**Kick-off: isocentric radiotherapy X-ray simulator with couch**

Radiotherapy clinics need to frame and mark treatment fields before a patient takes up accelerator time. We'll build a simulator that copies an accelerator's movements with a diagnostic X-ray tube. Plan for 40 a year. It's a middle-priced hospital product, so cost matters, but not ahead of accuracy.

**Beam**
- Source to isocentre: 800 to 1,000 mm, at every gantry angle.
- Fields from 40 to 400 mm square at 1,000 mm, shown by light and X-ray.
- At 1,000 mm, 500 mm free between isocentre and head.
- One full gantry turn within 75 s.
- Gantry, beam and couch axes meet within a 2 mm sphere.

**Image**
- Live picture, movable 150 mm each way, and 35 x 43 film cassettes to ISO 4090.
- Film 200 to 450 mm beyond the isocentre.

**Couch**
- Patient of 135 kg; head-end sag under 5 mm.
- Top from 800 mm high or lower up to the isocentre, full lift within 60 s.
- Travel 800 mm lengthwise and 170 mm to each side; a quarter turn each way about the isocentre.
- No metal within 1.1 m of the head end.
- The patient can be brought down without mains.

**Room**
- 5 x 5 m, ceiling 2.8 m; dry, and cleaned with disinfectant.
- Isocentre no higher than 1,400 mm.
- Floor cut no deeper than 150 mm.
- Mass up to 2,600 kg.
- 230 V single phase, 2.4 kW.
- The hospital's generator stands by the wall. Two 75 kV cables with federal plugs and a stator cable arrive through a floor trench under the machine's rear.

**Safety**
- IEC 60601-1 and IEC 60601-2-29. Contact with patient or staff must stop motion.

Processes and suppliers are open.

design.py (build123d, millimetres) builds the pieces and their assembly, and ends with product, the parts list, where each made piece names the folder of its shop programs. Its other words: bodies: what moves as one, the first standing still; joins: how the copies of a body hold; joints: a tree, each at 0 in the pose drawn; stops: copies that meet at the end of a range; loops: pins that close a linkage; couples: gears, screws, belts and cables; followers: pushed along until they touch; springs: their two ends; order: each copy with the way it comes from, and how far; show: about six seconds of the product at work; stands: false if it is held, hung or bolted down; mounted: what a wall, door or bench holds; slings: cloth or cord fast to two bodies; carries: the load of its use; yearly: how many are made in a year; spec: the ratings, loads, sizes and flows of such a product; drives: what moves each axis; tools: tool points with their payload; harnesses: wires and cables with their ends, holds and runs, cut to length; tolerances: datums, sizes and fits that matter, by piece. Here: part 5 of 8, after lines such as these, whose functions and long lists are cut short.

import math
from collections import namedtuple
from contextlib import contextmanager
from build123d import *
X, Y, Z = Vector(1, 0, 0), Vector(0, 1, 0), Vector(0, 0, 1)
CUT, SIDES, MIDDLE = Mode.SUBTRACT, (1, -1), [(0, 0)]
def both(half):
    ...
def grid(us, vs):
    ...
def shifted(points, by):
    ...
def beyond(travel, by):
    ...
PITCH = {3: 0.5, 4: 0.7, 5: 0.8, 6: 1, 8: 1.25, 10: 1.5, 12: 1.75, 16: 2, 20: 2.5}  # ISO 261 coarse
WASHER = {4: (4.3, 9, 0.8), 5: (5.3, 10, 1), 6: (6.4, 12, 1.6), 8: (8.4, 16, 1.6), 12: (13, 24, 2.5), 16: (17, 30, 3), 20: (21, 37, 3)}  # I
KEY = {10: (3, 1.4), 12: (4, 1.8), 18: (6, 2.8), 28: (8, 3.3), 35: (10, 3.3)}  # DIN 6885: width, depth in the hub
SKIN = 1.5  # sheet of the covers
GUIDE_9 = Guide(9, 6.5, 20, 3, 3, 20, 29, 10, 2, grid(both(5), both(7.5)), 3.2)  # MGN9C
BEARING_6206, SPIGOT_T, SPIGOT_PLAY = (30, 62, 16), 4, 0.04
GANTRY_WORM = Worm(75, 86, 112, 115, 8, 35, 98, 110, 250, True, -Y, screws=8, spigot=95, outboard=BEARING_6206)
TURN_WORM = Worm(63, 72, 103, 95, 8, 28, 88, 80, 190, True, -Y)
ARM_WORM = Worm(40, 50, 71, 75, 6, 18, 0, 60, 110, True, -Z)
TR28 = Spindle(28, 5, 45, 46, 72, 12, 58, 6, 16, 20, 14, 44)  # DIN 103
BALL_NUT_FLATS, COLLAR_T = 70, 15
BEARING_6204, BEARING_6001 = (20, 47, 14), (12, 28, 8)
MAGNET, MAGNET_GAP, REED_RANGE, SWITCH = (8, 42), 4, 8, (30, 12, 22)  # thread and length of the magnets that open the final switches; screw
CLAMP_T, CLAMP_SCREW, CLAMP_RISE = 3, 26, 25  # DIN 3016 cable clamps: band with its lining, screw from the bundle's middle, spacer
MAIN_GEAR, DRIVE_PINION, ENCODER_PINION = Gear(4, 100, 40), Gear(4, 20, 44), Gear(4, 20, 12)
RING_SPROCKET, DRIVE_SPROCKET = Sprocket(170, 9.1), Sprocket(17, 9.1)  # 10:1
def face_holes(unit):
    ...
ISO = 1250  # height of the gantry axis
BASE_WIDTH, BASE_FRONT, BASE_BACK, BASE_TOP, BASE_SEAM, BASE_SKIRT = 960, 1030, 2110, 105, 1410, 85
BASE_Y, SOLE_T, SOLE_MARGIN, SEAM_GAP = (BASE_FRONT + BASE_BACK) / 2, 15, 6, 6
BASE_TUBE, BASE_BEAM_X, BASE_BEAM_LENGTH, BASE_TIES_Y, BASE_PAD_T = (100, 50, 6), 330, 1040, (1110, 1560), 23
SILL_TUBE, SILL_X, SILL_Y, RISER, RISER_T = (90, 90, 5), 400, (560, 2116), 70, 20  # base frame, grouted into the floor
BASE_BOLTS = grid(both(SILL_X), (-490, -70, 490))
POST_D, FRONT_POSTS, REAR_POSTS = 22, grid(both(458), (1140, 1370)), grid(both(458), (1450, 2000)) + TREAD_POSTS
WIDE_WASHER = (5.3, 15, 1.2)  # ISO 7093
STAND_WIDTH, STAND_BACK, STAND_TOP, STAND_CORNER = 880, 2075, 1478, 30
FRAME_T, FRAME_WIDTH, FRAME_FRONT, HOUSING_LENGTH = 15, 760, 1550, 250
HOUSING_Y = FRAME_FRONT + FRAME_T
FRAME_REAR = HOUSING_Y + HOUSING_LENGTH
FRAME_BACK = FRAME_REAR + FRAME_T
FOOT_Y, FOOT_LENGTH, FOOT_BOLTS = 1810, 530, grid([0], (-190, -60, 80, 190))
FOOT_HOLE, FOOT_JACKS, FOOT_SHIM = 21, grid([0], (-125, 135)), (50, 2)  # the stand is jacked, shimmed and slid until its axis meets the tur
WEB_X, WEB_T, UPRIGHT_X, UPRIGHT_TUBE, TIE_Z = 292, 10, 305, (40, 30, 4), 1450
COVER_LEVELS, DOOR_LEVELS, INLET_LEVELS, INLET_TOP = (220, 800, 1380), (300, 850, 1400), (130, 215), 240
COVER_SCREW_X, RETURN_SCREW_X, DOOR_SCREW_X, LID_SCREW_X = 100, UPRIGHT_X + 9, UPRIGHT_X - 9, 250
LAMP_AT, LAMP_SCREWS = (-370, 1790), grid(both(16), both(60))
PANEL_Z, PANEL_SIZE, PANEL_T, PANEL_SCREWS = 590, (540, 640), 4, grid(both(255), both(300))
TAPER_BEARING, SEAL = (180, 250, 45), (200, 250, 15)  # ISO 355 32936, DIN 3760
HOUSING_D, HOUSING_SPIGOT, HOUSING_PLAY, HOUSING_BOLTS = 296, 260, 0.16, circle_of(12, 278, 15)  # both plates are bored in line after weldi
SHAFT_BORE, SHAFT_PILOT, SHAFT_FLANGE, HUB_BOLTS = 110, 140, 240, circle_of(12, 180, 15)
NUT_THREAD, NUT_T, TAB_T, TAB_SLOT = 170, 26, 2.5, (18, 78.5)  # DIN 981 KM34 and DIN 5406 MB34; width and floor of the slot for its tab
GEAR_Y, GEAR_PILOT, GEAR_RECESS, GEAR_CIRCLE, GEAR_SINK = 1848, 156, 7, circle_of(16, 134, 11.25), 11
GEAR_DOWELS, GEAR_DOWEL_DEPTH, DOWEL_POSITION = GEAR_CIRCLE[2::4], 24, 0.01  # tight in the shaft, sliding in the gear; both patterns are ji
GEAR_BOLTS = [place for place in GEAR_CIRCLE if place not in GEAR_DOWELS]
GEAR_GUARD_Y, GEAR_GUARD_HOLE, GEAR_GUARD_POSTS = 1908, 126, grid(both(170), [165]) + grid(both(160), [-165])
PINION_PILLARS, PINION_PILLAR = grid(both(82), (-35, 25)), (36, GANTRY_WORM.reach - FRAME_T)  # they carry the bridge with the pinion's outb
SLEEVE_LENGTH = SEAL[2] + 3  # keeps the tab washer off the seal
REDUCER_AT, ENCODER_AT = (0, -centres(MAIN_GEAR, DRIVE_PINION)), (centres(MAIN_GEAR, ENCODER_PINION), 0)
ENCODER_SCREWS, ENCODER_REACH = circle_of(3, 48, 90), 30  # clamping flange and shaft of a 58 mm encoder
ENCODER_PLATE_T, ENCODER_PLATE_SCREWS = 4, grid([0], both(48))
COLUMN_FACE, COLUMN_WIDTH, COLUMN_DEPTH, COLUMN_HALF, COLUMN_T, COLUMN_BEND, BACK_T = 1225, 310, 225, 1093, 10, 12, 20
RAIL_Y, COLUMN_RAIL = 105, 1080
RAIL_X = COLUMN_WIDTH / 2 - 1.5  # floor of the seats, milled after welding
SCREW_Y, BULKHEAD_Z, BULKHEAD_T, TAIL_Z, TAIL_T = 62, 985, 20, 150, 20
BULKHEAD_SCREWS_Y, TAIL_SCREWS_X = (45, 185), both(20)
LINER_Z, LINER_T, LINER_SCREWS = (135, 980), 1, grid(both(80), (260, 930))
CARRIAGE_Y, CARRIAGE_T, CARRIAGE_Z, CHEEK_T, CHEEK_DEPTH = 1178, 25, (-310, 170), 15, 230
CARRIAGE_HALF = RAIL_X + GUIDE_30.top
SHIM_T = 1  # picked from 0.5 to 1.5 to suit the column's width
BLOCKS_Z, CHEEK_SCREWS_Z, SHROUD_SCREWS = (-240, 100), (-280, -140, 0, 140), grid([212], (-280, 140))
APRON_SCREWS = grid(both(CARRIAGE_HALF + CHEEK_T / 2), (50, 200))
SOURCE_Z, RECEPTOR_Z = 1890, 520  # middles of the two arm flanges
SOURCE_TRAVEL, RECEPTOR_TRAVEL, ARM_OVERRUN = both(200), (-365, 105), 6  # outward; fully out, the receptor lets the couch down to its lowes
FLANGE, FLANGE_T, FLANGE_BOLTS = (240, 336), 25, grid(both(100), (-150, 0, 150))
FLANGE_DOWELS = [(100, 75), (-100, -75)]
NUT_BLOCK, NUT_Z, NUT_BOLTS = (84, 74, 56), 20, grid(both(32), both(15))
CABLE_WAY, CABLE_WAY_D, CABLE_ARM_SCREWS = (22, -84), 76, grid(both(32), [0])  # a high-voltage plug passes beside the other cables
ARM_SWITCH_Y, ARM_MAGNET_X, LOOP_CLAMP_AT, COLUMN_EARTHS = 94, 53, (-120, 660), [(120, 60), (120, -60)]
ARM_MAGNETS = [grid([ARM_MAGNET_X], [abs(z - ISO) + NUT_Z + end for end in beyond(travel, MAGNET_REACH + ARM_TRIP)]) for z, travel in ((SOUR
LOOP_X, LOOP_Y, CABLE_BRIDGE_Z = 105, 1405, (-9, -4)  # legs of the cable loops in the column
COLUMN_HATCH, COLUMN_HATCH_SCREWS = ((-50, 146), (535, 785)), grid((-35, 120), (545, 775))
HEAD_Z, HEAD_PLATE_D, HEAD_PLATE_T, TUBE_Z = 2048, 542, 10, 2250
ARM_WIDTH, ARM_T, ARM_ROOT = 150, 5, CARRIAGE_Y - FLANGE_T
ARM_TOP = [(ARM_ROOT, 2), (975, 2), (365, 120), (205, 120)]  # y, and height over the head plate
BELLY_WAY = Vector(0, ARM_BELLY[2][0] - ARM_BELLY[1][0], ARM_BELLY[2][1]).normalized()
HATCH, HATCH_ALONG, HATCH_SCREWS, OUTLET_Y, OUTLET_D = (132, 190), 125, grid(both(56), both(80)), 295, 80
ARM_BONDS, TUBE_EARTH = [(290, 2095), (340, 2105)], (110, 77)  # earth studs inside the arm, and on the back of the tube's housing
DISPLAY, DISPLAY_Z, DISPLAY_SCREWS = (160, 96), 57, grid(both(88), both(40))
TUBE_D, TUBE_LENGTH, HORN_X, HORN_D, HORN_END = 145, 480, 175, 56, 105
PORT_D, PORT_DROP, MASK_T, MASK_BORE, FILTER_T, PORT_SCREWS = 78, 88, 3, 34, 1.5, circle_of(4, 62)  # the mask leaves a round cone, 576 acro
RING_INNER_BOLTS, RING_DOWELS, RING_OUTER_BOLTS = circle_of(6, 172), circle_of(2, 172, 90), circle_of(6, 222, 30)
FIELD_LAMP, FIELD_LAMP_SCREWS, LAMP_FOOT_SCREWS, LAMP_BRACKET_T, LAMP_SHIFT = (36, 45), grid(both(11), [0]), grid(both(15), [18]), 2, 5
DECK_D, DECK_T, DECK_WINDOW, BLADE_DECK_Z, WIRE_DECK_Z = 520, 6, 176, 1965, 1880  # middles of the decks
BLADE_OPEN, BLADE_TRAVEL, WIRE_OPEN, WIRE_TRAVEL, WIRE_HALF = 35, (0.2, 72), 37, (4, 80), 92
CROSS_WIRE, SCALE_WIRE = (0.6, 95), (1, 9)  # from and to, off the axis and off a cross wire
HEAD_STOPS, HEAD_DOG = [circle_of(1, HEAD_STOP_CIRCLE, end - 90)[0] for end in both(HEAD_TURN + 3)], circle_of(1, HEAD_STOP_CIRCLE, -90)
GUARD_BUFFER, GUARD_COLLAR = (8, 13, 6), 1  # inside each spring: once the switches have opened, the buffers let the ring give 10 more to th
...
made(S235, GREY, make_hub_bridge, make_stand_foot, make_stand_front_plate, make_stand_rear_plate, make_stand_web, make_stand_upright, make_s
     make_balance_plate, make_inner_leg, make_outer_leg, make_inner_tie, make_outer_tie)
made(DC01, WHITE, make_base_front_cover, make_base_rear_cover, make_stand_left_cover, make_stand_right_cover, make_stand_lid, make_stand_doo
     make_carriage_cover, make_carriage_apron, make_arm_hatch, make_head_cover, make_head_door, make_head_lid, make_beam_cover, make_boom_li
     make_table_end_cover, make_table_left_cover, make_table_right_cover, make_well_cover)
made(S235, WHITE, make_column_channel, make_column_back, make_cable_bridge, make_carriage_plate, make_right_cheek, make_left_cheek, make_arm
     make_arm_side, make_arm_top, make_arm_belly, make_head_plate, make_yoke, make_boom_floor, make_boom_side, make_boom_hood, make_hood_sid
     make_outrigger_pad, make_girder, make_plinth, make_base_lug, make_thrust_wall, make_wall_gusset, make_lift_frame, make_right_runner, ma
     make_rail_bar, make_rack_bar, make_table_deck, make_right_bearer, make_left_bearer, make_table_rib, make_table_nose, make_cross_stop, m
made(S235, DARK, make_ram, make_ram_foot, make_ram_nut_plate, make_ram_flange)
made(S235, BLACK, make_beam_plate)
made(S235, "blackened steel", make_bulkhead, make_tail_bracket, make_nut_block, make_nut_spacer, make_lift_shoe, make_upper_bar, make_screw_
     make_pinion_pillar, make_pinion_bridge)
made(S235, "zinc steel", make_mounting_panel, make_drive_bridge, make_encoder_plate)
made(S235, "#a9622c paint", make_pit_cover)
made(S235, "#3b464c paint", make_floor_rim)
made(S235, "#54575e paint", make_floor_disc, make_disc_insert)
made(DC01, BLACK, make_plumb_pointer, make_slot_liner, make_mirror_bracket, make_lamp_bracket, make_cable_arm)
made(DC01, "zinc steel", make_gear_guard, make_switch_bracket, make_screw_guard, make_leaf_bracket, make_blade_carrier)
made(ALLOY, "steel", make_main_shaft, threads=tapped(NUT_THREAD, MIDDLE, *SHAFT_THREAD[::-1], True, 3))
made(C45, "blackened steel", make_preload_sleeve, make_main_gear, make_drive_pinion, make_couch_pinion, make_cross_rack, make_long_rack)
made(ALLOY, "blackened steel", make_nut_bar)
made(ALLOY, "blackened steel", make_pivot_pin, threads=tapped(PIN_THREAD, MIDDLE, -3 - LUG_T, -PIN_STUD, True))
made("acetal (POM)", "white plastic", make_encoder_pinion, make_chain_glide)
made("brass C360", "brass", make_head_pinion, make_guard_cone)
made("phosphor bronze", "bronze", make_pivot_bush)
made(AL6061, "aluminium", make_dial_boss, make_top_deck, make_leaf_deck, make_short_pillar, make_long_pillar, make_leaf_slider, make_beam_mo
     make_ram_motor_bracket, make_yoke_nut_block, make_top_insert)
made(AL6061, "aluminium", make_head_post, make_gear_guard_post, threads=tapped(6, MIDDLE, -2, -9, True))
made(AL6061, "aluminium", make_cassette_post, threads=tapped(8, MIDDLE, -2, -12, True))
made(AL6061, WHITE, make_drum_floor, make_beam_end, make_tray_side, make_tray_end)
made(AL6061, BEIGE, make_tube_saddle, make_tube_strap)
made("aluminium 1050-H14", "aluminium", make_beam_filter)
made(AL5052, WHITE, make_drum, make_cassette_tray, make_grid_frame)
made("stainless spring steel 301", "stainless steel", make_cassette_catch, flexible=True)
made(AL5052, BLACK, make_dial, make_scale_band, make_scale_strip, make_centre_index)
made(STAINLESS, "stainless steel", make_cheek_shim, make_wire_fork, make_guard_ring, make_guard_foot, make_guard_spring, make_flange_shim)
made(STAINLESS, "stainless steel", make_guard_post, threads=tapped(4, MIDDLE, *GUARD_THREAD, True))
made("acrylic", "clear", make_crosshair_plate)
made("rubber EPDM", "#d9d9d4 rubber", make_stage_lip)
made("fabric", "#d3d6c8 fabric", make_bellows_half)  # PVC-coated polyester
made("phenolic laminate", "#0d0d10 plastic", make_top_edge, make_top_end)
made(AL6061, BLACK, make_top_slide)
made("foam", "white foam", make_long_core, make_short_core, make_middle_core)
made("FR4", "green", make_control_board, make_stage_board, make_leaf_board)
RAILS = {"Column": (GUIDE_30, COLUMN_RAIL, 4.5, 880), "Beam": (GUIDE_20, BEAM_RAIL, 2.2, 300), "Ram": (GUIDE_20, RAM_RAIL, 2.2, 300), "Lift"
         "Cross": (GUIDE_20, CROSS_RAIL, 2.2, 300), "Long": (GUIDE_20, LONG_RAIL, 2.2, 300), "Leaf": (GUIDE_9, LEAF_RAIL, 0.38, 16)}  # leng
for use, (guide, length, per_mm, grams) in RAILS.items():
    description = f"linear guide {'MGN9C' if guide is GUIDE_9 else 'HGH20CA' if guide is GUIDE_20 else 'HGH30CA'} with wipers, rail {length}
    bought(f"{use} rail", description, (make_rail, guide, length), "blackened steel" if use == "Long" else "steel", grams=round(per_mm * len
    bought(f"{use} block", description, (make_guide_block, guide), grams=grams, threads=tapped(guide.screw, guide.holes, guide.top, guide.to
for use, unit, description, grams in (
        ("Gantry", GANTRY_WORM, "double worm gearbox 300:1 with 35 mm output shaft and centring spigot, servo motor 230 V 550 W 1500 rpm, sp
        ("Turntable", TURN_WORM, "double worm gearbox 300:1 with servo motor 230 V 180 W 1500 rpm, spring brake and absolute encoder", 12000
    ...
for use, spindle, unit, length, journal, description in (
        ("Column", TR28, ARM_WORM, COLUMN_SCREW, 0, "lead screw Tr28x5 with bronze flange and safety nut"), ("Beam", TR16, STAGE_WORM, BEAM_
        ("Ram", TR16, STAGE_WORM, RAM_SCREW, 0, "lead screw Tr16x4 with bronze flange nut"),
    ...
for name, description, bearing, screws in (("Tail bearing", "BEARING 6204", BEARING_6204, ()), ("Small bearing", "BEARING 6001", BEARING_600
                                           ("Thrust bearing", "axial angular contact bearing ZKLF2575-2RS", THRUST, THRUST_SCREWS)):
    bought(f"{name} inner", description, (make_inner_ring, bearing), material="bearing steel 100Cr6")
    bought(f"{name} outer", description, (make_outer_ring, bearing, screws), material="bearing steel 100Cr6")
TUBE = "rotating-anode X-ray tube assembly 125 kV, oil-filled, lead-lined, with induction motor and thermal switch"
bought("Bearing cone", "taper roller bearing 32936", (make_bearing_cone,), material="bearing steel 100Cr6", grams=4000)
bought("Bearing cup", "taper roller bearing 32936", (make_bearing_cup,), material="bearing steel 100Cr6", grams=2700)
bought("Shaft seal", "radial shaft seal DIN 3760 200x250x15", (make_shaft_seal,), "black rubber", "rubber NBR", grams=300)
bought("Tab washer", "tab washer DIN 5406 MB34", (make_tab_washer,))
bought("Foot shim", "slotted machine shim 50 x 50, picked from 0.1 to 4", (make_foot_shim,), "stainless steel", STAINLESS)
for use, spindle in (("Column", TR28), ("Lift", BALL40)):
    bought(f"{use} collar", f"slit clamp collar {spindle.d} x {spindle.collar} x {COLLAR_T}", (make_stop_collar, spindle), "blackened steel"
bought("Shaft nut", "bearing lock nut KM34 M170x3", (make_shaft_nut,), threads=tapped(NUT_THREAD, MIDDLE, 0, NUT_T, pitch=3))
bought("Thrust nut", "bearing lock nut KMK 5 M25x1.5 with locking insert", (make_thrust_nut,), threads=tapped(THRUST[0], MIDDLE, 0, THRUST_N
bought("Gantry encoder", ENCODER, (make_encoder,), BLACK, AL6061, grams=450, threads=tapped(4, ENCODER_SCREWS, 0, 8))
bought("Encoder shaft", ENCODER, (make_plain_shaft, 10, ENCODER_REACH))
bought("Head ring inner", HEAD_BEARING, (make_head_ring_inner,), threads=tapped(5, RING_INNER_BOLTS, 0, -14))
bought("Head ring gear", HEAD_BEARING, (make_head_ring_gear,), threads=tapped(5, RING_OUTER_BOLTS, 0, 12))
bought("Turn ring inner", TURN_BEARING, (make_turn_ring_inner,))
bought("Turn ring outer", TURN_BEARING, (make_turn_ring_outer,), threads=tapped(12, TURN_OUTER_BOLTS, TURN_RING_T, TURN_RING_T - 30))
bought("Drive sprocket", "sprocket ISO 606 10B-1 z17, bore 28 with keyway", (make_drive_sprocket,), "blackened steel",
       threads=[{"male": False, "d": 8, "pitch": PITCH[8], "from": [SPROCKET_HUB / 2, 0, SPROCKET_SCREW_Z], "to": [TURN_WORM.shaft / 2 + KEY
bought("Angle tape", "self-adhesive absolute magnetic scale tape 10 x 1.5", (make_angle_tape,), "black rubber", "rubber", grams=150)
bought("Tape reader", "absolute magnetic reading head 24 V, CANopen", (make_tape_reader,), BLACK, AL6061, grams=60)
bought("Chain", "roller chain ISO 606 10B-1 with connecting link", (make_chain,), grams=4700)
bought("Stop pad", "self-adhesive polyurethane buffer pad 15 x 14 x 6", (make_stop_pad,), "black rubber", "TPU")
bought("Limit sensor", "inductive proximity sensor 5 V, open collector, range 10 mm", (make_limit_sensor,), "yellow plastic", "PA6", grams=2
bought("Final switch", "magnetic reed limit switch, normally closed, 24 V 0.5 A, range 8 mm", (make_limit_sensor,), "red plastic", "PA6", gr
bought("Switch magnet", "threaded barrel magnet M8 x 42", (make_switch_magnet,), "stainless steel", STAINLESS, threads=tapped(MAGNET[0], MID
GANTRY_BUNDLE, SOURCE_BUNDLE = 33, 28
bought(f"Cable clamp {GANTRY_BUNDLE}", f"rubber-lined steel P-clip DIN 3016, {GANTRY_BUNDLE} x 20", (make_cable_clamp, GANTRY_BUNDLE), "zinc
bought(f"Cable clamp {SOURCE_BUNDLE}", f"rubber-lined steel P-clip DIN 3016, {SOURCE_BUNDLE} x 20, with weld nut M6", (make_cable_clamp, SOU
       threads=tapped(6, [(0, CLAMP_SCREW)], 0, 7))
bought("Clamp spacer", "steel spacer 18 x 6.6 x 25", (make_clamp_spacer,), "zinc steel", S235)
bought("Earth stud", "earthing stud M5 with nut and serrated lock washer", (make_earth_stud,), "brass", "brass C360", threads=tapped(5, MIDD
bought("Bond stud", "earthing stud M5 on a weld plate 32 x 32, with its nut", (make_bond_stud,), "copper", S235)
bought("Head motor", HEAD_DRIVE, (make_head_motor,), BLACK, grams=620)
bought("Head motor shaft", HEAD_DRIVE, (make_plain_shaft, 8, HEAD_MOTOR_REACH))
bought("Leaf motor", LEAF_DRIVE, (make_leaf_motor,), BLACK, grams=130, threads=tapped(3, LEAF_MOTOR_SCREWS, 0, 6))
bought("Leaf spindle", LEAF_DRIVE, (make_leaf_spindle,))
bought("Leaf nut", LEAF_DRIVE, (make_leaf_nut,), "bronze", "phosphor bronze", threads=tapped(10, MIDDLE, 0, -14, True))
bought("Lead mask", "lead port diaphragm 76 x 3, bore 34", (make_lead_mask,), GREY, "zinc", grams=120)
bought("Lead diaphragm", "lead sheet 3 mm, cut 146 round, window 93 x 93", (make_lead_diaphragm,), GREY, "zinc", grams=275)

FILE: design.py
for name, ends in (("Cross wire", CROSS_WIRE), ("Scale wire", SCALE_WIRE)):
    bought(name, f"tungsten wire 0.3 square, cut {ends[1] - ends[0]:.0f} long", (make_square_wire, ends))
PLUNGER_SWITCH = "plunger limit switch, normally closed, positive opening after 1 mm, overtravel 9 mm, 24 V 2 A"
bought("Guard switch", PLUNGER_SWITCH, (make_guard_switch,), "black plastic", "PA6", grams=20)
bought("Guard plunger", PLUNGER_SWITCH, (make_guard_plunger,), "red plastic", "acetal (POM)")
bought("Lead blade", "lead sheet 3 mm, cut 72 x 148", (make_lead_blade,), GREY, "zinc", grams=362)
bought("Field wire", "tungsten wire 0.5 with end sleeves", (make_field_wire,))
bought("Mirror", "radiolucent mirror 86 x 116 x 1", (make_mirror,), "chrome", "glass")
bought("Field lamp", "LED field light 24 V 8 W", (make_field_lamp,), BLACK, AL6061, grams=110, threads=tapped(4, FIELD_LAMP_SCREWS, 0, 10))
bought("Range finder", "optical distance indicator 24 V 3 W", (make_range_finder,), GREY, AL6061, grams=220, threads=tapped(4, RANGER_SCREWS, 0, -10))
bought("Display", "six-field position display module 5 V", (make_display,), "#66747a plastic", "ABS", grams=220, threads=tapped(3, DISPLAY_SCREWS, 0, -8))
bought("Tube housing", TUBE, (make_tube_housing,), BEIGE, "aluminium A356", grams=18500,
       threads=[{"male": False, "d": 38, "pitch": 1.5, "from": [HORN_END, 0, z], "to": [HORN_END - 22, 0, z]} for z in both(HORN_X)]
       + [{"male": False, "d": 5, "pitch": PITCH[5], "from": [TUBE_EARTH[1], 0, TUBE_EARTH[0]], "to": [TUBE_EARTH[1] - 9, 0, TUBE_EARTH[0]]}]
       + [{"male": False, "d": 4, "pitch": PITCH[4], "from": [x, -PORT_DROP, z], "to": [x, 10 - PORT_DROP, z]} for x, z in PORT_SCREWS])
bought("Tube envelope", TUBE, (make_tube_envelope,), "clear", "glass", grams=900)
bought("Cathode", TUBE, (make_cathode,), material=STAINLESS, grams=400)
bought("Anode", TUBE, (make_anode,), "copper", "copper", grams=1400)
bought("Anode stator", TUBE, (make_anode_stator,), "copper", grams=3200)
bought("HV plug", "three-pin 75 kV federal plug with ring nut", (make_hv_plug,), "chrome", grams=450, threads=tapped(38, MIDDLE, 0, -20, True, 1.5))
bought("Intensifier", "9 inch X-ray image intensifier with CCD camera and looped-through touch guard socket, 24 V 12 W", (make_intensifier,), WHITE, "aluminium A356", grams=26000,
       threads=tapped(8, CASSETTE_POSTS, II_Z[1] - II_AXIS, II_Z[1] - II_AXIS - 16)
       + [{"male": False, "d": 8, "pitch": PITCH[8], "from": [x, RAM_Y[0] - RAM_END_T, z], "to": [x, RAM_Y[0] - RAM_END_T - 18, z]} for x, z in RAM_BOLTS])
CARBON = "carbon-epoxy laminate 470 x 2270 x 4, 100 GPa lengthwise, cut and {} by its maker"
for name, maker, work in (("Upper skin", make_upper_skin, "countersunk"), ("Lower skin", make_lower_skin, "drilled")):
    pieces[name], shapes[name] = {"bought": CARBON.format(work), "finish": "#0d0d10 plastic", "grams": 6600}, (maker,)
bought("Shim ring", "shim ring DIN 988 35 x 45, picked from 0.5 to 2.5", (make_shim_ring,))
bought("Grease nipple", "grease nipple DIN 71412 A M6", (make_grease_nipple,), "zinc steel", threads=tapped(6, MIDDLE, 0, -5.5, True))
bought("Hand crank", "geared hand crank, step-up 1:8, radius 100, with torque arm and hexagon socket 10", (make_hand_crank,), "zinc steel", S235)
bought("Crank clip", "self-adhesive spring clip for a 10 mm rod", (make_crank_clip,), "black plastic", "PA6")
bought("Keypad", "CANopen motion keypad 24 V with dead-man bar, spring-return override key switch and stop key with two normally closed contacts", (make_keypad,), "#55585c plastic", "ABS", grams=380, threads=tapped(4, KEYPAD_SCREWS, 0, 10))
bought("Head rest", "moulded polyurethane head support", (make_head_rest,), "#1f2f8f foam", "foam", prop=True)
bought("Scatter grid", "anti-scatter grid for 35 x 43 film, ratio 8:1, in its slide-in frame", (make_scatter_grid,), DARK, AL6061, grams=2200)
bought("Touch edge", "pressure-sensitive safety edge 20 x 12, made up as a frame, normally closed, 24 V 1 A", (make_touch_edge,), "#c4c6c4 rubber", "rubber EPDM", grams=400)
bought("Step edge", "pressure-sensitive safety edge 25 x 37, made up as a U, normally closed, 24 V 1 A", (make_step_edge,), "black rubber", "rubber EPDM", grams=650)
bought("Wide washer", "large washer ISO 7093 M5", (make_wide_washer,), "zinc steel", S235)
bought("Thumb screw", "knurled thumb screw DIN 653 M5x10", (make_thumb_screw,), "stainless steel", STAINLESS, threads=tapped(5, MIDDLE, 0, -10, True))
bought("Guard buffer", "rubber-metal buffer 8 x 13, 45 Shore A, with two steel studs M3 x 6", (make_guard_buffer,), "black rubber", "rubber NR", grams=3,
       threads=tapped(3, MIDDLE, 0, -GUARD_BUFFER[2], True) + tapped(3, MIDDLE, GUARD_BUFFER[1], sum(GUARD_BUFFER[1:]), True))
bought("Disc seal", "self-adhesive felt sealing strip 9 x 3", (make_disc_seal,), "#3b464c felt", "felt", grams=40)
bought("Push button", "push button 22 mm, 24 V 2 A", (make_panel_button, 26, 12), "#55585c plastic", "PA6", grams=40, threads=tapped(22, MIDDLE, 0, -14, True, 1))
bought("Stop button", "emergency stop button 22 mm, two normally closed contacts, 24 V 2 A", (make_panel_button, 40, 24), "red plastic", "PA6", grams=60, threads=tapped(22, MIDDLE, 0, -14, True, 1))
bought("Button nut", "ring nut M22x1", (make_ring_nut, 22), "black plastic", "PA6", threads=tapped(22, MIDDLE, 0, 5, pitch=1))
bought("Gland", "cable gland M20x1.5 with strain relief", (make_gland,), "grey plastic", "PA6", threads=tapped(20, MIDDLE, 0, -10, True, 1.5))
bought("Gland nut", "gland nut M20x1.5", (make_ring_nut, 20), "grey plastic", "PA6", threads=tapped(20, MIDDLE, 0, 5, pitch=1.5))
bought("Warning lamp", "LED radiation warning lamp 24 V 3 W", (make_warning_lamp,), "#c9ccd2 plastic", "PC", grams=250, threads=tapped(4, LAMP_SCREWS, 0, 10))
for name, bore, hole, wall in (("Grommet", 7.2, GROMMET_HOLE, SKIN), ("Panel grommet", 32, PANEL_WAY_D, PANEL_T), ("Arm grommet", 72, OUTLET_D, ARM_T),
                               ("Guard grommet", 116, GEAR_GUARD_HOLE, SKIN), ("Bearer grommet", 20, BEARER_WAY_D, BEARER_TUBE[2])):
    bought(name, f"rubber grommet {bore} in {hole} x {wall}", (make_grommet, bore, hole, wall), "black rubber", "rubber")
bought("Board spacer", "nylon spacer 6 x 3.2 x 6", (make_board_spacer,), "white plastic", "PA6")
bought("Tie mount", "bonded cable tie mount 14 x 14", (make_tie_mount, 14), "black plastic", "PA6")
bought("Large tie mount", "bonded heavy-duty cable tie mount 28 x 28", (make_tie_mount, 28), "black plastic", "PA6")
PANEL_PARTS = (("Gantry amplifier", "three-axis servo amplifier 230 V, 550 + 200 + 200 W, CANopen, with brake outputs and safe torque off", 2600),
               ("Couch amplifier", "two-axis servo amplifier 230 V, 550 + 180 W, CANopen, with brake outputs and safe torque off", 2000), ("Power supply", "enclosed power supply 230 V to 24 V 650 W with charger and a battery-buffered logic output", 1500),
               ("Breaker", "two-pole circuit breaker and main switch 230 V 13 A", 240), ("Contactor", "three-pole contactor 230 V 25 A with mirror contact, coil 24 V with varistor", 350),
               ("Terminal block", "touch-proof distribution terminal block 230 V 24 A", 150),
               ("Safety relay", "two-channel emergency stop relay 24 V with cross-short detection, monitored reset and feedback loop", 190),
               ("Battery", "sealed lead battery module 24 V 1.2 Ah with 10 A fuse", 1400))
for (name, description, grams), unit in zip(PANEL_PARTS, PANEL_UNITS):
    bought(name, description, (make_panel_unit, unit), "grey plastic", "PC V0", grams=grams)


# ================================================================ Assembly plan
# Screws, studs, magnets and pivot pins are set with medium thread locker.
places, bodies, joins, joints, couples, drives, order = {}, {"stand": []}, [], [], [], [], []
benches, sequence = [order], []
SCREWS = {"Cap": ("ISO4762", make_cap_screw, "blackened steel"), "Button": ("ISO7380", make_button_screw, "zinc steel"), "Sunk": ("ISO10642", make_sunk_screw, "zinc steel"),
          "Top": ("ISO10642", make_sunk_screw, "blackened steel"), "Set": ("ISO4026", make_set_screw, "blackened steel"),
          "Washer": ("cap screw with captive washer", make_washer_screw, "blackened steel")}


def at(x=0, y=0, z=0, up=Z, along=None):
    """A place whose own z points up that way, and whose own x lies along the other."""
    return Plane((x, y, z), x_dir=(Y if up.X else X) if along is None else along, z_dir=up).location


def spot(frame, *point):
    return (frame * Pos(*point)).position


def way(frame, direction):
    return spot(frame, *direction) - frame.position


def numbers(vector):
    return [round(v, 4) + 0 for v in vector]


def point_of(place):
    """A point of the room, in the product's frame."""
    return numbers(Vector(place) + Z * PIT_DEPTH)


def copy(name, body, *frames):
    first = len(places.setdefault(name, []))
    places[name] += frames
    names = [f"{name}-{first + k + 1}" for k in range(len(frames))]
    bodies.setdefault(body, []).extend(names)
    sequence.extend(names)
    return names


def put(names, *moves):
    """A step of the order; the moves lead from the place outward."""
    moves = [Vector(move) for move in moves]
    how = {"path": [numbers(move) for move in moves]} if len(moves) > 1 else {"from": numbers(moves[0].normalized()), "travel": round(moves[0].length)} if moves else {}
    benches[-1].append({"put": names, **how})
    return names


def fit(name, body, frames, *moves):
    return put(copy(name, body, *(frames if isinstance(frames, list) else [frames])), *moves)


@contextmanager
def aside(name, *moves):
    """What is fitted inside is built on a bench, and then brought in as one."""
    benches.append([])
    yield
    steps = benches.pop()
    benches[-1].append({"group": name, "steps": steps})
    put(["@" + name], *moves)


def join(kind, these, those):
    joins.extend([a, b, kind] for a in these for b in those)
    return these


def screw_name(kind, d, length):
    name, (standard, maker, finish) = f"{kind} screw M{d}x{length}", SCREWS[kind]
    pieces[name], shapes[name] = {"bought": f"{standard} M{d}x{length}", "finish": finish}, (maker, d, length)
    if kind == "Washer":  # ISO 10644
        pieces[name].update(material=ALLOY, threads=tapped(d, MIDDLE, 0, WASHER[d][2] - length, True))
    return name


def pattern(frame, out, level, points):
    return [frame * at(*((level, u, v) if out.X else (u, level, v) if out.Y else (u, v, level)), up=out) for u, v in points]


def screws(kind, d, length, body, frame, out, level, points, *then):
    """Screws whose heads bear on that level of the frame and look toward out."""
    return fit(screw_name(kind, d, length), body, pattern(frame, out, level, points), way(frame, out) * (length + 2), *then)


def washers(d, body, frame, out, level, points, *moves):
    """Gives the level of their outer face."""
    name = f"Washer M{d}"
    pieces[name], shapes[name] = {"bought": f"ISO7089 M{d}"}, (make_washer, d)
    fit(name, body, pattern(frame, out, level, points), *(moves or [way(frame, out) * 20]))
    return level + sum(out) * WASHER[d][2]

def dowels(d, length, body, frame, out, level, points, hosts):
    """Pins that are pressed in until their inner end lies on that level."""
    name = f"Dowel {d}x{length}"
    pieces[name], shapes[name] = {"bought": f"ISO2338 {d}x{length}"}, (make_dowel, d, length)
    return join("press", fit(name, body, pattern(frame, out, level, points), way(frame, out) * (length + 15)), hosts)


def nyloc(d):
    name = f"Lock nut M{d}"
    pieces[name], shapes[name] = {"bought": f"ISO7040 M{d}"}, (make_lock_nut, d)
    return name


def joint(name, kind, on, moves, point, axis, limits=None, **more):
    joints.append({"name": name, "type": kind, "on": on, "moves": moves, "at": point_of(point), "axis": numbers(axis), **({"range": numbers(limits)} if limits else {}), **more})


def depth(body):
    """How many joints lie between the stand and that body."""
    return 0 if body == "stand" else 1 + depth(next(j["on"] for j in joints if j["moves"] == body))


def drive(name, by, rated, speed, brake=False):
    drives.append({"joint": name, "by": by, "rated": rated, "peak": 1.5 * rated, "speed": speed, "brake": brake})


def rails(use, body, *frames):
    guide, length = RAILS[use][:2]
    for frame in frames:
        fit(f"{use} rail", body, frame, way(frame, Z) * 40)
        row = rail_screws(guide, length)[:: 5 if guide is GUIDE_9 else 1]
        screws("Cap", guide.screw, {8: 25, 5: 14 if use == "Ram" else 16, 3: 8}[guide.screw], body, frame, Z, guide.seat, grid(row, [0]))


def blocks(use, body, frame, alongs, end=1):
    """Blocks run onto their rail from that end."""
    guide, length = RAILS[use][:2]
    for u in sorted(alongs, key=lambda u: u * end):
        fit(f"{use} block", body, frame * Pos(u), way(frame, X) * (end * (length / 2 + guide.block_length / 2 + 1) - u))


def gear_motor(use, unit, body, shaft, frame, grip, *moves):
    """A worm gear motor screwed through a plate of that thickness, with the hinge of its output."""
    pair = put(copy(f"{use} gear motor", body, frame) + copy(f"{use} gear output", shaft, frame), *(moves or [way(frame, Z) * (unit.reach + unit.width + 30)]))
    length = next(n for n in (12, 16, 20, 25, 30, 35) if n >= grip + 1.5 * unit.screw)
    screws("Cap", unit.screw, length, body, frame, -Z, -grip, face_holes(unit))
    joint(shaft, "hinge", body, shaft, frame.position, way(frame, Z))
    return pair


def lock_nut(spindle, unit, shaft, frame, *then):
    fit(nyloc(spindle.lock), shaft, frame * Pos(Z=unit.width - SLEEVE_RECESS), way(frame, Z) * (1.4 * spindle.lock), *then)


def flange_nut(use, spindle, body, frame):
    nut = fit(f"{use} nut", body, frame, way(frame, Z) * (spindle.nut_length + 5))
    screws("Cap", spindle.screw, {5: 20, 6: 25, 8: 30}[spindle.screw], body, frame, Z, spindle.flange_t, face_holes(spindle))
    return nut


def stop_collar(use, spindle, shaft, screw, nut, travel, move):
    """A collar that the nut meets when it has gone so far along its own z."""
    level = travel + (spindle.flange_t if travel > 0 else -spindle.nut_length - COLLAR_T)
    join("clamp", fit(f"{use} collar", shaft, nut * Pos(Z=level), move), screw)


def bearing(name, body, shaft, frame, housing):
    rings = put(copy(f"{name} outer", body, frame) + copy(f"{name} inner", shaft, frame), way(frame, Z) * 30)
    join("press", rings[:1], housing)
    return rings[1:]


def screw_couple(shaft, axis, lead, screw, nut):
    couples.append({"follows": shaft, "drive": axis, "ratio": -360 / lead, "between": screw + nut, "unit": True})


def fit_pinion(name, gear, shaft, frame, hub_length, screw, tip, side, *then, journal=0):
    wheel = fit(name, shaft, frame, way(frame, Z) * side * (gear.width + hub_length + journal + 5))
    screws("Set", *screw, shaft, frame, X, tip + screw[1], [(0, gear.width + hub_length / 2)], *then)
    return wheel


def key_top(shaft):
    return shaft / 2 + KEY[shaft][1] - 0.2


def board(name, points, body, frame):
    fit("Board spacer", body, pattern(frame, Z, 0, points), way(frame, Z) * 20)
    fitted = fit(name, body, frame * Pos(Z=STANDOFF), way(frame, Z) * 30)
    screws("Cap", 3, 12, body, frame, Z, STANDOFF + BOARD_T, points)
    return fitted[0]


def panel_part(name, nut, body, frame):
    part = fit(name, body, frame, way(frame, Z) * 50)
    fit(nut, body, frame * at(z=-SKIN, up=-Z), way(frame, -Z) * 45)
    return part[0]


def limit_sensor(body, frame, raised=False, name="Limit sensor"):
    if raised:
        fit("Board spacer", body, pattern(frame, Z, 0, SWITCH_SCREWS), way(frame, Z) * 20)
        frame *= Pos(Z=STANDOFF)
    sensor = fit(name, body, frame, way(frame, Z) * 30)
    screws("Cap", 3, 16 if raised else 8, body, frame, Z, 3, SWITCH_SCREWS)
    return sensor[0], frame


def final_switch(body, frame):
    return limit_sensor(body, frame, name="Final switch")


def magnets(body, frames, sunk):
    """Screwed so deep into the faces that these places lie on."""
    for frame in frames:
        fit("Switch magnet", body, frame * Pos(Z=MAGNET[1] - sunk), way(frame, Z) * (sunk + 5))


earth_points = {}


def earth_point(name, body, frame):
    earth_points[name] = (fit("Earth stud", body, frame * Pos(Z=RING_T), way(frame, Z) * 12)[0], frame)


def bond(name, cover, frame, *then, body="stand"):
    stud = fit("Bond stud", body, frame, way(frame, Z) * 20, *then)
    join("weld", cover, stud)  # spot-welded
    earth_points[name] = (stud[0], frame * Pos(Z=1))


def end_stop(name, size, body, host, frame):
    """A welded block, with a pad on the end toward its own -x."""
    block = join("weld", fit(name, body, frame, Z * 50), host)
    return block, frame * at(-size[0] / 2, 0, size[2] - STOP_PAD[1] / 2, -X)


def stop_pads(body, stops):
    for block, frame in stops:
        join("glue", fit("Stop pad", body, frame, way(frame, Z) * 20), block)


ties = {}


def tie(name, body, host, point, normal, along, bundle, *then, early=False):
    """A bonded mount on the host, and the hold of a bundle of that diameter on it; an early tie is closed at once."""
    mount = join("glue", fit("Large tie mount" if bundle > 17 else "Tie mount", body, at(*point, up=normal, along=along), normal * 12, *then), host)
    ties[name] = {"tie": mount[0], "at": point_of(Vector(point) + normal * (MOUNT_HEIGHT + 0.5 + bundle / 2)), "along": numbers(along), **({"after": mount[0]} if early else {})}


def clamp_hold(name, clip, frame, bundle):
    ties[name] = {"by": clip[0], "at": point_of(spot(frame, 0, 0, CLAMP_T + bundle / 2)), "along": numbers(way(frame, X))}


def cable_clamp(name, body, point, normal, along, bundle):
    """A screwed clamp for a heavy bundle that moves, and its hold."""
    frame = at(*point, up=normal, along=along)
    clamp_hold(name, fit(f"Cable clamp {bundle}", body, frame, normal * 20), frame, bundle)
    screws("Cap", 6, 12, body, frame, Z, 2, [(0, CLAMP_SCREW)])


def tied(name):
    return ties[name]["tie"]


def couch_raised(lift):
    """The joints of the scissors with the top so much higher."""
    stroke = round(spread(RISE) - spread(RISE + lift), 3)
    swing = round(math.degrees(math.asin((RISE + lift) / LEG_LENGTH) - math.asin(RISE / LEG_LENGTH)), 3)
    return {"couch lift": stroke, "upper slider": stroke, "inner legs": swing, "outer legs": swing, "lift frame": swing}


AT_WORK = {"couch lift": couch_raised(ISO - 50 - TOP_Z - TOP_T)["couch lift"]}  # the top 50 under the isocentre
LOADING = {"receptor lift": RECEPTOR_TRAVEL[1]}  # the receptor parked under the lowered top

# ---------------------------------------------------------------- Base and stand
ORIGIN, PIT, BASE, JACKET = at(), at(z=PIT_DECK_Z), at(y=BASE_Y), at(y=FRAME_FRONT)
FRONT_PLATE, REAR_PLATE = at(0, HOUSING_Y, ISO, -Y), at(0, FRAME_BACK, ISO, -Y)
TUBE_LEVEL, PAD_LEVEL = SOLE_T + BASE_TUBE[1] / 2, SOLE_T + BASE_TUBE[1]
pit_deck = fit("Pit deck", "stand", PIT)
sills = join("weld", fit("Pit sill", "stand", [at(x, 0, SILL_TUBE[1] / 2 - PIT_DEPTH) for x in both(SILL_X)], Y * 20), pit_deck)  # MIG, as all frames
ring_bed = join("weld", fit("Ring bed", "stand", PIT, Z * 40), pit_deck)
join("weld", fit("Cable pan", "stand", at(z=-PIT_DEPTH), Z * 40), ring_bed)
join("weld", fit("Sill tie", "stand", [PIT * Pos(Y=y) for y in (*GLIDES_Y, REAR_TIE_Y)], Z * 120), sills)
turn_stops = [end_stop("Turn stop", TURN_STOP, "stand", pit_deck, PIT * Rot(Z=end) * at(y=-TURN_STOP_R, along=X * end)) for end in beyond(TURN_TRAVEL, TURN_OVERRUN)]
join("weld", fit("Pit wall", "stand", [PIT * Rot(Z=start) for start in (180.1, 179.9 - PIT_WALL_ARC)], Z * 20), pit_deck)
join("weld", fit("Rim post", "stand", pattern(PIT, Z, 0, RIM_POSTS), Z * 20), pit_deck)
for sill, row in zip(sills, (BASE_BOLTS[:3], BASE_BOLTS[3:])):
    join("weld", fit("Base riser", "stand", pattern(BASE, Z, 0, row), Z * 20), [sill])
screws("Set", 16, 30, "stand", PIT, Z, 30 - PIT_DECK_T, DECK_JACKS + [jack for y in (*GLIDES_Y, REAR_TIE_Y) for jack in shifted(TIE_JACKS, (0, y))])
stop_pads("stand", turn_stops)
for frame in (PIT * Pos(Y=y) for y in GLIDES_Y):
    fit("Chain glide", "stand", frame, Z * 100)
    screws("Cap", 6, 40, "stand", frame, Z, washers(6, "stand", frame, Z, GLIDE[2], GLIDE_SCREWS), GLIDE_SCREWS)
for k, y in enumerate((1750, 1450, 1120, 800), 1):
    tie(f"sill {k}", "stand", sills[:1], (SILL_TUBE[0] / 2 - SILL_X, y, -76), X, Y, 18)
with aside("base", Z * 100):
    sole = fit("Base plate", "stand", BASE)
    beams = join("weld", fit("Base beam", "stand", [at(x, BASE_Y, TUBE_LEVEL) for x in both(BASE_BEAM_X)], Z * 100), sole)
    base_ties = join("weld", fit("Base tie", "stand", [at(0, y, TUBE_LEVEL) for y in BASE_TIES_Y], Z * 100), beams)
    for x, beam in zip(both(BASE_BEAM_X), beams):
        join("weld", fit("Base pad", "stand", at(x, FOOT_Y, PAD_LEVEL), Z * 50), [beam])
    join("weld", fit("Cover post", "stand", pattern(ORIGIN, Z, SOLE_T, REAR_POSTS), Z * 100) + fit("Step post", "stand", pattern(ORIGIN, Z, SOLE_T, FRONT_POSTS), Z * 100), sole)
    join("weld", fit("Anchor lug", "stand", at(0, TURN_DRIVE_Y + ANCHOR_LUG_Y, SOLE_T), Z * 100), sole)
screws("Cap", 20, 40, "stand", BASE, Z, SOLE_T, BASE_BOLTS)
MOTOR_PLATE = at(0, TURN_DRIVE_Y, SOLE_T)
TURN_MOTOR, SPROCKET = MOTOR_PLATE * at(z=MOTOR_PLATE_T, along=-X), at(0, TURN_DRIVE_Y, CHAIN_Z - DRIVE_SPROCKET.width / 2, along=-X)
with aside("turntable drive", Z * 200):
    motor_plate = fit("Motor plate", "stand", MOTOR_PLATE)
    join("weld", fit("Draw lug", "stand", MOTOR_PLATE * Pos(0, DRAW_LUG_Y, MOTOR_PLATE_T), Z * 50), motor_plate)
    drive("turntable", gear_motor("Turntable", TURN_WORM, "stand", "turntable sprocket", TURN_MOTOR, MOTOR_PLATE_T), 1200, 3, True)
    drive_sprocket = fit_pinion("Drive sprocket", DRIVE_SPROCKET, "turntable sprocket", SPROCKET, SPROCKET_HUB_LENGTH, (8, 10), key_top(TURN_WORM.shaft), -1)
screws("Cap", 10, 55, "stand", MOTOR_PLATE, Y, ANCHOR_LUG_Y + DRAW_LUG[1] / 2, [(0, MOTOR_PLATE_T + DRAW_Z)])
screws("Cap", 10, 30, "stand", MOTOR_PLATE, Z, MOTOR_PLATE_T, MOTOR_PLATE_BOLTS)
step_edge = join("glue", fit("Step edge", "stand", at(z=PAD_LEVEL), Z * 60), beams + base_ties[:1])
tie("step 1", "stand", base_ties[1:], (250, BASE_TIES_Y[1], PAD_LEVEL), Z, Y, 4.5)
tie("step 2", "stand", beams[1:], (BASE_BEAM_X - BASE_TUBE[0] / 2, 1780, TUBE_LEVEL + 5), -X, Y, 4.5)
base_covers = [fit(name, "stand", at(0, sum(base_cover_y(end)) / 2, BASE_TOP, -Z, -X), Z * 120) for name, end in (("Base front cover", -1), ("Base rear cover", 1))]
join("rests", base_covers[0], step_edge)
fit("Wide washer", "stand", pattern(ORIGIN, Z, BASE_TOP, FRONT_POSTS), Z * 20)
screws("Button", 5, 10, "stand", ORIGIN, Z, BASE_TOP + WIDE_WASHER[2], FRONT_POSTS)
screws("Button", 5, 10, "stand", ORIGIN, Z, BASE_TOP, REAR_POSTS)

for side in SIDES:
    fit("Foot shim", "stand", [at(side * BASE_BEAM_X, FOOT_Y + y, PAD_LEVEL + BASE_PAD_T, along=X * side) for _, y in FOOT_BOLTS], Z * 40)
with aside("stand frame", Z * 200):
    feet = fit("Stand foot", "stand", [at(x, FOOT_Y, BASE_TOP - FRAME_T) for x in both(BASE_BEAM_X)])
    front_plate = join("weld", fit("Stand front plate", "stand", FRONT_PLATE, Z * 50), feet)
    rear_plate = join("weld", fit("Stand rear plate", "stand", REAR_PLATE, Z * 50), feet)
    webs = join("weld", fit("Stand web", "stand", [at(x, HOUSING_Y + HOUSING_LENGTH / 2, BASE_TOP, X) for x in both(WEB_X)], Z * 1400), front_plate + rear_plate)
    uprights = []
    for x, foot in zip(both(UPRIGHT_X), feet):
        uprights += join("weld", fit("Stand upright", "stand", at(x, STAND_BACK - UPRIGHT_TUBE[1] / 2, BASE_TOP), Y * 100), [foot])
        join("weld", fit("Stand tie", "stand", at(x, FRAME_BACK, TIE_Z), Z * 60), rear_plate + uprights[-1:])
    cable_rail = join("weld", fit("Cable rail", "stand", [at(0, STAND_BACK - UPRIGHT_TUBE[1] / 2, z) for z in CABLE_RAILS_Z], Y * 60), uprights)[:1]
for side in SIDES:
    FOOT = at(side * BASE_BEAM_X, FOOT_Y)
    screws("Set", 12, 25, "stand", FOOT, Z, PAD_LEVEL + BASE_PAD_T + 25, FOOT_JACKS, Z * 10, X * side * 150)
    screws("Cap", 16, 40, "stand", FOOT, Z, washers(16, "stand", FOOT, Z, BASE_TOP, FOOT_BOLTS, Z * 10, X * side * 150), FOOT_BOLTS, Z * 10, X * side * 150)

# ---------------------------------------------------------------- A1: main bearing, gear and drive
SHAFT, FRONT_SEAT, REAR_SEAT = at(0, SHAFT_Y, ISO, Y), at(0, HOUSING_Y, ISO, Y), at(0, FRAME_REAR - SEAL[2], ISO, -Y)
with aside("main bearing", -Y * 420):  # built and set on the bench, upright on the shaft's flange
    main_shaft = fit("Main shaft", "gantry", SHAFT)
    seals = fit("Shaft seal", "stand", FRONT_SEAT * at(up=-Z), Y * 320)
    join("press", fit("Bearing cone", "gantry", FRONT_SEAT, Y * 300), main_shaft)  # warmed to go on
    with aside("housing", Y * 320):
        housing = fit("Bearing housing", "stand", at(0, FRAME_FRONT, ISO, Y))
        for frame in (FRONT_SEAT, REAR_SEAT):
            join("press", fit("Bearing cup", "stand", frame, way(frame, -Z) * 90), housing)
    fit("Bearing cone", "gantry", REAR_SEAT, Y * 120)
    fit("Preload sleeve", "gantry", SHAFT * Pos(Z=SHAFT_SLEEVE), Y * 80)
    join("press", seals + fit("Shaft seal", "stand", REAR_SEAT * at(up=-Z), Y * 80), housing)
    fit("Tab washer", "gantry", SHAFT * Pos(Z=SHAFT_SLEEVE + SLEEVE_LENGTH), Y * 60)
    fit("Shaft nut", "gantry", SHAFT * Pos(Z=SHAFT_SLEEVE + SLEEVE_LENGTH + TAB_T), Y * 60)
screws("Cap", 8, 30, "stand", REAR_PLATE, -Z, 0, HOUSING_BOLTS, Y * 60, Z * 450)
REDUCER, PICK_OFF, GEAR = at(0, FRAME_REAR, ISO + REDUCER_AT[1], -Y, -Z), at(ENCODER_AT[0], FRAME_BACK, ISO, -Y), SHAFT * Pos(Z=SHAFT_GEAR)
joint("gantry", "hinge", "stand", "gantry", (0, HOUSING_Y + HOUSING_LENGTH / 2, ISO), Y, (-185, 185), after=AT_WORK)
reducer = gear_motor("Gantry", GANTRY_WORM, "stand", "gantry pinion", REDUCER, FRAME_T, -Y * 120, -Z * 300)
drive("gantry", reducer, 1800, 6, True)
main_gear = fit("Main gear", "gantry", GEAR, Y * 100, Z * 460)
dowels(10, 40, "gantry", SHAFT, Z, SHAFT_END - 18, GEAR_DOWELS, main_shaft)
screws("Cap", 10, 40, "gantry", GEAR, Z, MAIN_GEAR.width - GEAR_SINK, GEAR_BOLTS)
wheel = fit_pinion("Drive pinion", DRIVE_PINION, "gantry pinion", REDUCER * at(z=FRAME_REAR - GEAR_Y + 2, up=-Z), 18, (8, 10), key_top(GANTRY_WORM.shaft), 1, journal=20)
OUTBOARD = REDUCER * at(z=-GANTRY_WORM.reach - TAIL_T, along=Y)
with aside("outboard bearing", Y * 30, X * 700):  # the bridge finds its place on the shaft, and is then bolted down
    bracket = fit("Pinion bridge", "stand", OUTBOARD)
    join("press", bearing("Pinion bearing", "stand", "gantry pinion", OUTBOARD * Pos(Z=TAIL_T - BEARING_6206[2]), bracket), reducer[1:])
for place in PINION_PILLARS:
    fit("Pinion pillar", "stand", OUTBOARD * Pos(*place, TAIL_T), X * math.copysign(500, place[0]))
screws("Cap", 12, 120, "stand", OUTBOARD, -Z, 0, PINION_PILLARS)
couples.append({"follows": "gantry pinion", "drive": "gantry", "ratio": MAIN_GEAR.teeth / DRIVE_PINION.teeth, "between": wheel + main_gear})
with aside("pick-off", Y * 110, Z * 300):
    fit("Encoder plate", "stand", PICK_OFF * Pos(Z=-ENCODER_PLATE_T))
    put(copy("Gantry encoder", "stand", PICK_OFF) + copy("Encoder shaft", "encoder pinion", PICK_OFF), -Y * 40)
    screws("Button", 4, 10, "stand", PICK_OFF, -Z, -ENCODER_PLATE_T, ENCODER_SCREWS)
    wheel = fit_pinion("Encoder pinion", ENCODER_PINION, "encoder pinion", PICK_OFF * Pos(Z=-ENCODER_REACH - 5), 12, (4, 10), 4.5, -1)
screws("Cap", 5, 12, "stand", PICK_OFF, -Z, -ENCODER_PLATE_T, ENCODER_PLATE_SCREWS)
joint("encoder pinion", "hinge", "stand", "encoder pinion", PICK_OFF.position, -Y)
couples.append({"follows": "encoder pinion", "drive": "gantry", "ratio": MAIN_GEAR.teeth / ENCODER_PINION.teeth, "between": wheel + main_gear})
GEAR_GUARD = at(0, GEAR_GUARD_Y + SKIN, ISO, -Y)
for frame in pattern(REAR_PLATE, -Z, 0, GEAR_GUARD_POSTS):
    fit("Gear guard post", "stand", frame, Y * 20, X * math.copysign(500, frame.position.X))
fit("Gear guard", "stand", GEAR_GUARD, Y * 20, Z * 560)
screws("Button", 5, 10, "stand", GEAR_GUARD, -Z, 0, GEAR_GUARD_POSTS)
fit("Guard grommet", "stand", GEAR_GUARD * Pos(Z=SKIN / 2), Y * 20)

PANEL = at(0, FRAME_BACK, PANEL_Z)

with aside("electrics", Y * 20, X * 700):
    panel = fit("Mounting panel", "stand", PANEL)
    for (name, _, _), unit in zip(PANEL_PARTS, PANEL_UNITS):
        for frame in pattern(PANEL, Y, PANEL_T, unit.places):
            fit(name, "stand", frame, Y * 140)
            screws("Cap", 4, 8, "stand", frame, Z, 3, unit_screws(unit))
    for name, frame in zip(EARTH_STUDS, pattern(PANEL, Y, PANEL_T, EARTH_STUDS.values())):
        earth_point(name, "stand", frame)
    fit("Panel grommet", "stand", pattern(PANEL, Y, PANEL_T / 2, PANEL_WAYS), Y * 20)
    control_board = board("Control board", CONTROL_BOARD_HOLES, "stand", PANEL * at(CONTROL_BOARD_AT[0], PANEL_T, CONTROL_BOARD_AT[1], Y, -X))
screws("Button", 6, 16, "stand", PANEL, Y, PANEL_T, PANEL_SCREWS)
with aside("mains inlet", Y * 40):
    bond("on inlet", fit("Inlet plate", "stand", at(0, STAND_BACK + SKIN, 0, -Y)), *pattern(ORIGIN, -Y, STAND_BACK, [INLET_BOND_AT]))
    gland = panel_part("Gland", "Gland nut", "stand", at(GLAND_AT[0], STAND_BACK + SKIN, GLAND_AT[1], Y))
screws("Button", 4, 8, "stand", ORIGIN, Y, STAND_BACK + SKIN, grid(both(DOOR_SCREW_X), INLET_LEVELS))
RAIL_FACE = STAND_BACK - (UPRIGHT_TUBE[1] + CABLE_RAIL[0]) / 2
cable_clamp("gantry rail", "stand", (0, RAIL_FACE, CABLE_RAILS_Z[0]), -Y, Z, GANTRY_BUNDLE)
for name, x, bundle in (("couch rail", -190, 21), ("console rail", -70, 7), ("interlock rail", -125, 5)):
    tie(name, "stand", cable_rail, (x, RAIL_FACE, CABLE_RAILS_Z[0]), -Y, Z, bundle)
for name, x, z, along in (("keys 1", -340, 1020, Z), ("keys 2", -150, 935, X), ("stop 1", 340, 1050, Z), ("stop 2", 340, 680, Z), ("step 3", 295, 210, Z), ("step 4", 295, 380, Z)):
    tie(name, "stand", rear_plate, (x, FRAME_BACK, z), Y, along, 6)
for name, z in (("keys 3", 850), ("keys 4", 650)):
    tie(name, "stand", panel, (30, FRAME_BACK + PANEL_T, z), Y, Z, 6)
tie("web", "stand", webs[1:], (WEB_X - WEB_T / 2, 1660, 740), -X, Z, 6)

# ---------------------------------------------------------------- Column, with the drives of A2 and A6
COLUMN = at(0, COLUMN_FACE, ISO)
BACK = COLUMN * at(y=COLUMN_DEPTH + BACK_T, up=-Y)
Half = namedtuple("Half", "use body frame carriage travel")
HALVES = (Half("Source", "source arm", COLUMN, at(0, CARRIAGE_Y, SOURCE_Z), SOURCE_TRAVEL),
          Half("Receptor", "receptor lift", COLUMN * Rot(Y=180), at(0, CARRIAGE_Y, RECEPTOR_Z) * Rot(Y=180), RECEPTOR_TRAVEL))
column_rails = lambda half: [half.frame * at(side * RAIL_X, RAIL_Y, COLUMN_RAIL / 2 + 0.5, X * side, Z) for side in SIDES]
LINER_X, LINER_BACK = COLUMN_WIDTH / 2 - COLUMN_T - 2 - LINER_T, COLUMN_DEPTH - LINER_T
arm_motors, arm_switches = [], []


def column_hatch(frame):
    fit("Column hatch", "gantry", frame * Pos(Y=COLUMN_DEPTH + BACK_T), Y * 20)
    screws("Button", 4, 8, "gantry", frame, Y, COLUMN_DEPTH + BACK_T + SKIN, COLUMN_HATCH_SCREWS)


with aside("column", -Y * 100):
    column_back = fit("Column back", "gantry", BACK)
    with aside("channel", -Y * 100):
        channel = join("weld", fit("Column channel", "gantry", COLUMN), column_back)
        join("weld", fit("Cable bridge", "gantry", at(0, LOOP_Y, ISO), Y * 80), channel)
    cable_clamp("hub", "gantry", (0, LOOP_Y, ISO + CABLE_BRIDGE_Z[1]), Z, Y, GANTRY_BUNDLE)
    for name, place in zip(("column in", "column out"), COLUMN_EARTHS):
        earth_point(name, "gantry", BACK * Pos(*place, BACK_T))
    for half, rated, speed, targets, bundle in zip(HALVES, (4500, 3200), (10, 15), ARM_MAGNETS, (SOURCE_BUNDLE, 9)):
        outward, use, shaft = way(half.frame, Z), half.use.lower(), f"{half.use.lower()} screw"
        MOTOR, TAIL = half.frame * Pos(0, SCREW_Y, BULKHEAD_Z + BULKHEAD_T), half.frame * Pos(0, SCREW_Y, TAIL_Z)
        BLOCK = half.carriage * Pos(0, COLUMN_FACE + SCREW_Y - CARRIAGE_Y, NUT_Z)
        NUT, heavy, ends = BLOCK * Pos(Z=NUT_BLOCK[2] / 2), bundle == SOURCE_BUNDLE, beyond(half.travel, ARM_OVERRUN)
        with aside(f"{use} liner", outward * 1000):
            liner = fit("Slot liner", "gantry", half.frame)
            for name, z in [("riser", 380)] + [("fixed", 585)] * (not heavy):
                tie(f"{use} {name}", "gantry", liner, spot(half.frame, -LINER_X, LOOP_Y - COLUMN_FACE, z), way(half.frame, X), Z, bundle)
            for k, z in enumerate((300, 560, 820), 1):
                tie(f"{use} motor {k}", "gantry", liner, spot(half.frame, -50, LINER_BACK, z), -Y, Z, 8.5)
        screws("Button", 5, 10, "gantry", half.frame, -Y, LINER_BACK, LINER_SCREWS)
        magnets("gantry", pattern(half.frame, -Y, COLUMN_DEPTH, targets), BACK_T)
        rails("Column", "gantry", *column_rails(half))
        for frame in column_rails(half):
            blocks("Column", half.body, frame, [(spot(half.carriage, 0, 0, z) - frame.position).dot(outward) for z in BLOCKS_Z])
        with aside(f"{use} drive", outward * 1000):
            fit("Bulkhead", "gantry", MOTOR * Pos(Z=-BULKHEAD_T))
            arm_motors.append(MOTOR * at(along=Y))
            drive(half.body, gear_motor(half.use, ARM_WORM, "gantry", shaft, arm_motors[-1], BULKHEAD_T), rated, speed, True)
            screw = fit("Column screw", shaft, arm_motors[-1], -outward * 120)
            lock_nut(TR28, ARM_WORM, shaft, arm_motors[-1])
            stop_collar("Column", TR28, shaft, screw, NUT, ends[1], -outward * 800)
            with aside(f"{use} nut", -outward * 700):
                block = fit("Nut block", half.body, BLOCK)
                screw_couple(shaft, half.body, TR28.lead, screw, flange_nut("Column", TR28, half.body, NUT))
                arm = fit("Cable arm", half.body, BLOCK * Pos(Y=NUT_BLOCK[1] / 2), Y * 20)
                screws("Cap", 5, 12, half.body, BLOCK, Y, NUT_BLOCK[1] / 2 + CABLE_ARM_T, CABLE_ARM_SCREWS)
                arm_switches.append(final_switch(half.body, BLOCK * at(CABLE_ARM_X - CABLE_ARM_T, NUT_BLOCK[1] / 2 + ARM_SWITCH_Y, 0, -X, Z)))
                tie(f"{use} limit 1", half.body, block, spot(BLOCK, 34, 0, -NUT_BLOCK[2] / 2), -outward, Y, 4)
                if not heavy:
                    tie("receptor moving", half.body, arm, spot(BLOCK, LOOP_X, NUT_BLOCK[1] / 2 + CABLE_ARM_REACH), -Y, Z, bundle)
            stop_collar("Column", TR28, shaft, screw, NUT, ends[0], -outward * 300)
            with aside(f"{use} tail", -outward * 30):
                bracket = fit("Tail bracket", "gantry", TAIL)
                join("press", bearing("Tail bearing", "gantry", shaft, TAIL * Pos(Z=TAIL_T - BEARING_6204[2]), bracket), screw)
            if not heavy:
                for k in range(WEIGHTS):
                    fit("Balance plate", "gantry", MOTOR * Pos(WEIGHT_X, 0, k * WEIGHT_T), outward * 100)
                screws("Cap", 10, 80, "gantry", MOTOR * Pos(WEIGHT_X), Z, WEIGHTS * WEIGHT_T, WEIGHT_BOLTS)
        for side in SIDES:
            screws("Sunk", 8, 25, "gantry", half.frame, X * side, side * COLUMN_WIDTH / 2, grid(BULKHEAD_SCREWS_Y, [BULKHEAD_Z + BULKHEAD_T / 2]))
        screws("Cap", 8, 35, "gantry", half.frame, Y, COLUMN_DEPTH + BACK_T, grid(TAIL_SCREWS_X, [TAIL_Z + TAIL_T / 2]))
    column_hatch(HALVES[1].frame)
screws("Cap", 16, 45, "gantry", BACK, Z, BACK_T, HUB_BOLTS)

for half, more in zip(HALVES, ({}, {"after": AT_WORK})):
    frame, body, outward = half.carriage, half.body, way(half.frame, Z)
    with aside(f"{half.use.lower()} carriage", -Y * 260):
        carriage_plate = fit("Carriage plate", body, frame)
        dowels(10, 40, body, frame, -Y, CARRIAGE_T, FLANGE_DOWELS, carriage_plate)
        for name, side in (("Right cheek", 1), ("Left cheek", -1)):
            fit("Cheek shim", body, frame * Pos(side * (CARRIAGE_HALF - SHIM_T / 2)), way(frame, X * side) * 20)
            fit(name, body, frame * Pos(side * CARRIAGE_HALF), way(frame, X * side) * 20)
            screws("Cap", 8, 20, body, frame, X * side, side * (CARRIAGE_HALF + CHEEK_T - CHEEK_SINK), CHEEK_PLATE_SCREWS)
        fit("Nut spacer", body, frame * at(0, CARRIAGE_T, NUT_Z, Y), Y * 240)
    for side in SIDES:
        screws("Cap", 8, 16, body, frame, X * side, side * (CARRIAGE_HALF + CHEEK_T - CHEEK_SINK), CHEEK_BLOCK_SCREWS)
    screws("Cap", 8, 85, body, frame, -Y, 0, shifted(NUT_BOLTS, (0, NUT_Z)))
    fit("Carriage cover", body, frame, -Y * 280)
    for side in SIDES:
        screws("Button", 4, 8, body, frame, X * side, side * (CARRIAGE_HALF + CHEEK_T + SKIN), SHROUD_SCREWS)
    fit("Carriage apron", body, frame * Pos(Z=CARRIAGE_Z[1]), outward * (COLUMN_HALF + 5 - abs(spot(frame, 0, 0, CARRIAGE_Z[1]).Z - ISO)), -Y * 400)
    screws("Button", 4, 8, body, frame, Z, CARRIAGE_Z[1] + SKIN, APRON_SCREWS)
    fit("Flange shim", body, frame * at(up=-Y), -Y * 60)
    joint(body, "slide", "gantry", body, (0, COLUMN_FACE + RAIL_Y, frame.position.Z), outward, half.travel, **more)

# ---------------------------------------------------------------- Source arm
HEAD = at(z=HEAD_Z)
SOURCE_FLANGE = HALVES[0].carriage * at(up=-Y)
FLANGE_TIE, LIMIT_TIE = (CABLE_WAY[0], -14.5, -120), (61, -FLANGE_T / 2, CABLE_WAY[1])
with aside("source arm", -Y * 100):
    flange = fit("Arm flange", "source arm", SOURCE_FLANGE)
    belly = join("weld", fit("Arm belly", "source arm", HEAD, -Y * 50), flange)
    arm_top = join("weld", fit("Arm top", "source arm", HEAD, Z * 100), flange)
    arm_sides = [join("weld", fit("Arm side", "source arm", HEAD * Pos(side * (ARM_WIDTH - ARM_T) / 2), X * side * 80), flange + belly + arm_top)[0] for side in SIDES]
    head_plate = join("weld", fit("Head plate", "source arm", HEAD, -Z * 50), arm_sides)
    dowels(6, 16, "source arm", HEAD, -Z, 0, RING_DOWELS, head_plate)  # on the bench, against an anvil, once the ring's seat is faced and reamed
    for name, (y, z) in zip(("arm out", "arm in"), ARM_BONDS):
        bond(name, arm_sides[:1], at(ARM_WIDTH / 2 - ARM_T, y, z, -X), Vector(-30, ARM_ROOT + 100 - y, 1870 - z), body="source arm")
    tie("source flange", "source arm", flange, spot(HALVES[0].carriage, *FLANGE_TIE), Z, Y, 29, Y * 60)
    for name, y, z in (("arm 1", 930, 1860), ("arm 2", 640, 1992)):
        tie(name, "source arm", arm_sides[:1], (ARM_WIDTH / 2 - ARM_T, y, z), -X, BELLY_WAY, 29, Vector(-30, ARM_ROOT + 100 - y, 1870 - z))
    tie("source limit 2", "source arm", flange, spot(HALVES[0].carriage, *LIMIT_TIE), -X, Y, 4, Y * 60)
    for k, (y, z) in enumerate(((930, 1900), (640, 2020), (380, 2110)), 3):
        tie(f"source limit {k}", "source arm", arm_sides[1:], (ARM_T - ARM_WIDTH / 2, y, z), X, BELLY_WAY, 4, Vector(30, ARM_ROOT + 100 - y, 1870 - z))
screws("Cap", 12, 45, "source arm", SOURCE_FLANGE, Z, FLANGE_T, FLANGE_BOLTS)
fit("Arm grommet", "source arm", HEAD * Pos(0, OUTLET_Y, ARM_TOP[-1][1] - ARM_T / 2), Z * 20)
dowels(6, 24, "source arm", HEAD, -Z, -1, HEAD_STOPS, head_plate)
tie("ring fixed", "source arm", head_plate, (-98, 140, HEAD_Z - HEAD_PLATE_T), -Z, Vector(140, 98).normalized(), 6, early=True)

# ---------------------------------------------------------------- A3, A4, A5: collimator
Deck = namedtuple("Deck", "use frame opening travel")
DECKS = (Deck("blade", at(z=BLADE_DECK_Z, up=-Z), BLADE_OPEN, BLADE_TRAVEL), Deck("wire", at(z=WIRE_DECK_Z), WIRE_OPEN, WIRE_TRAVEL))
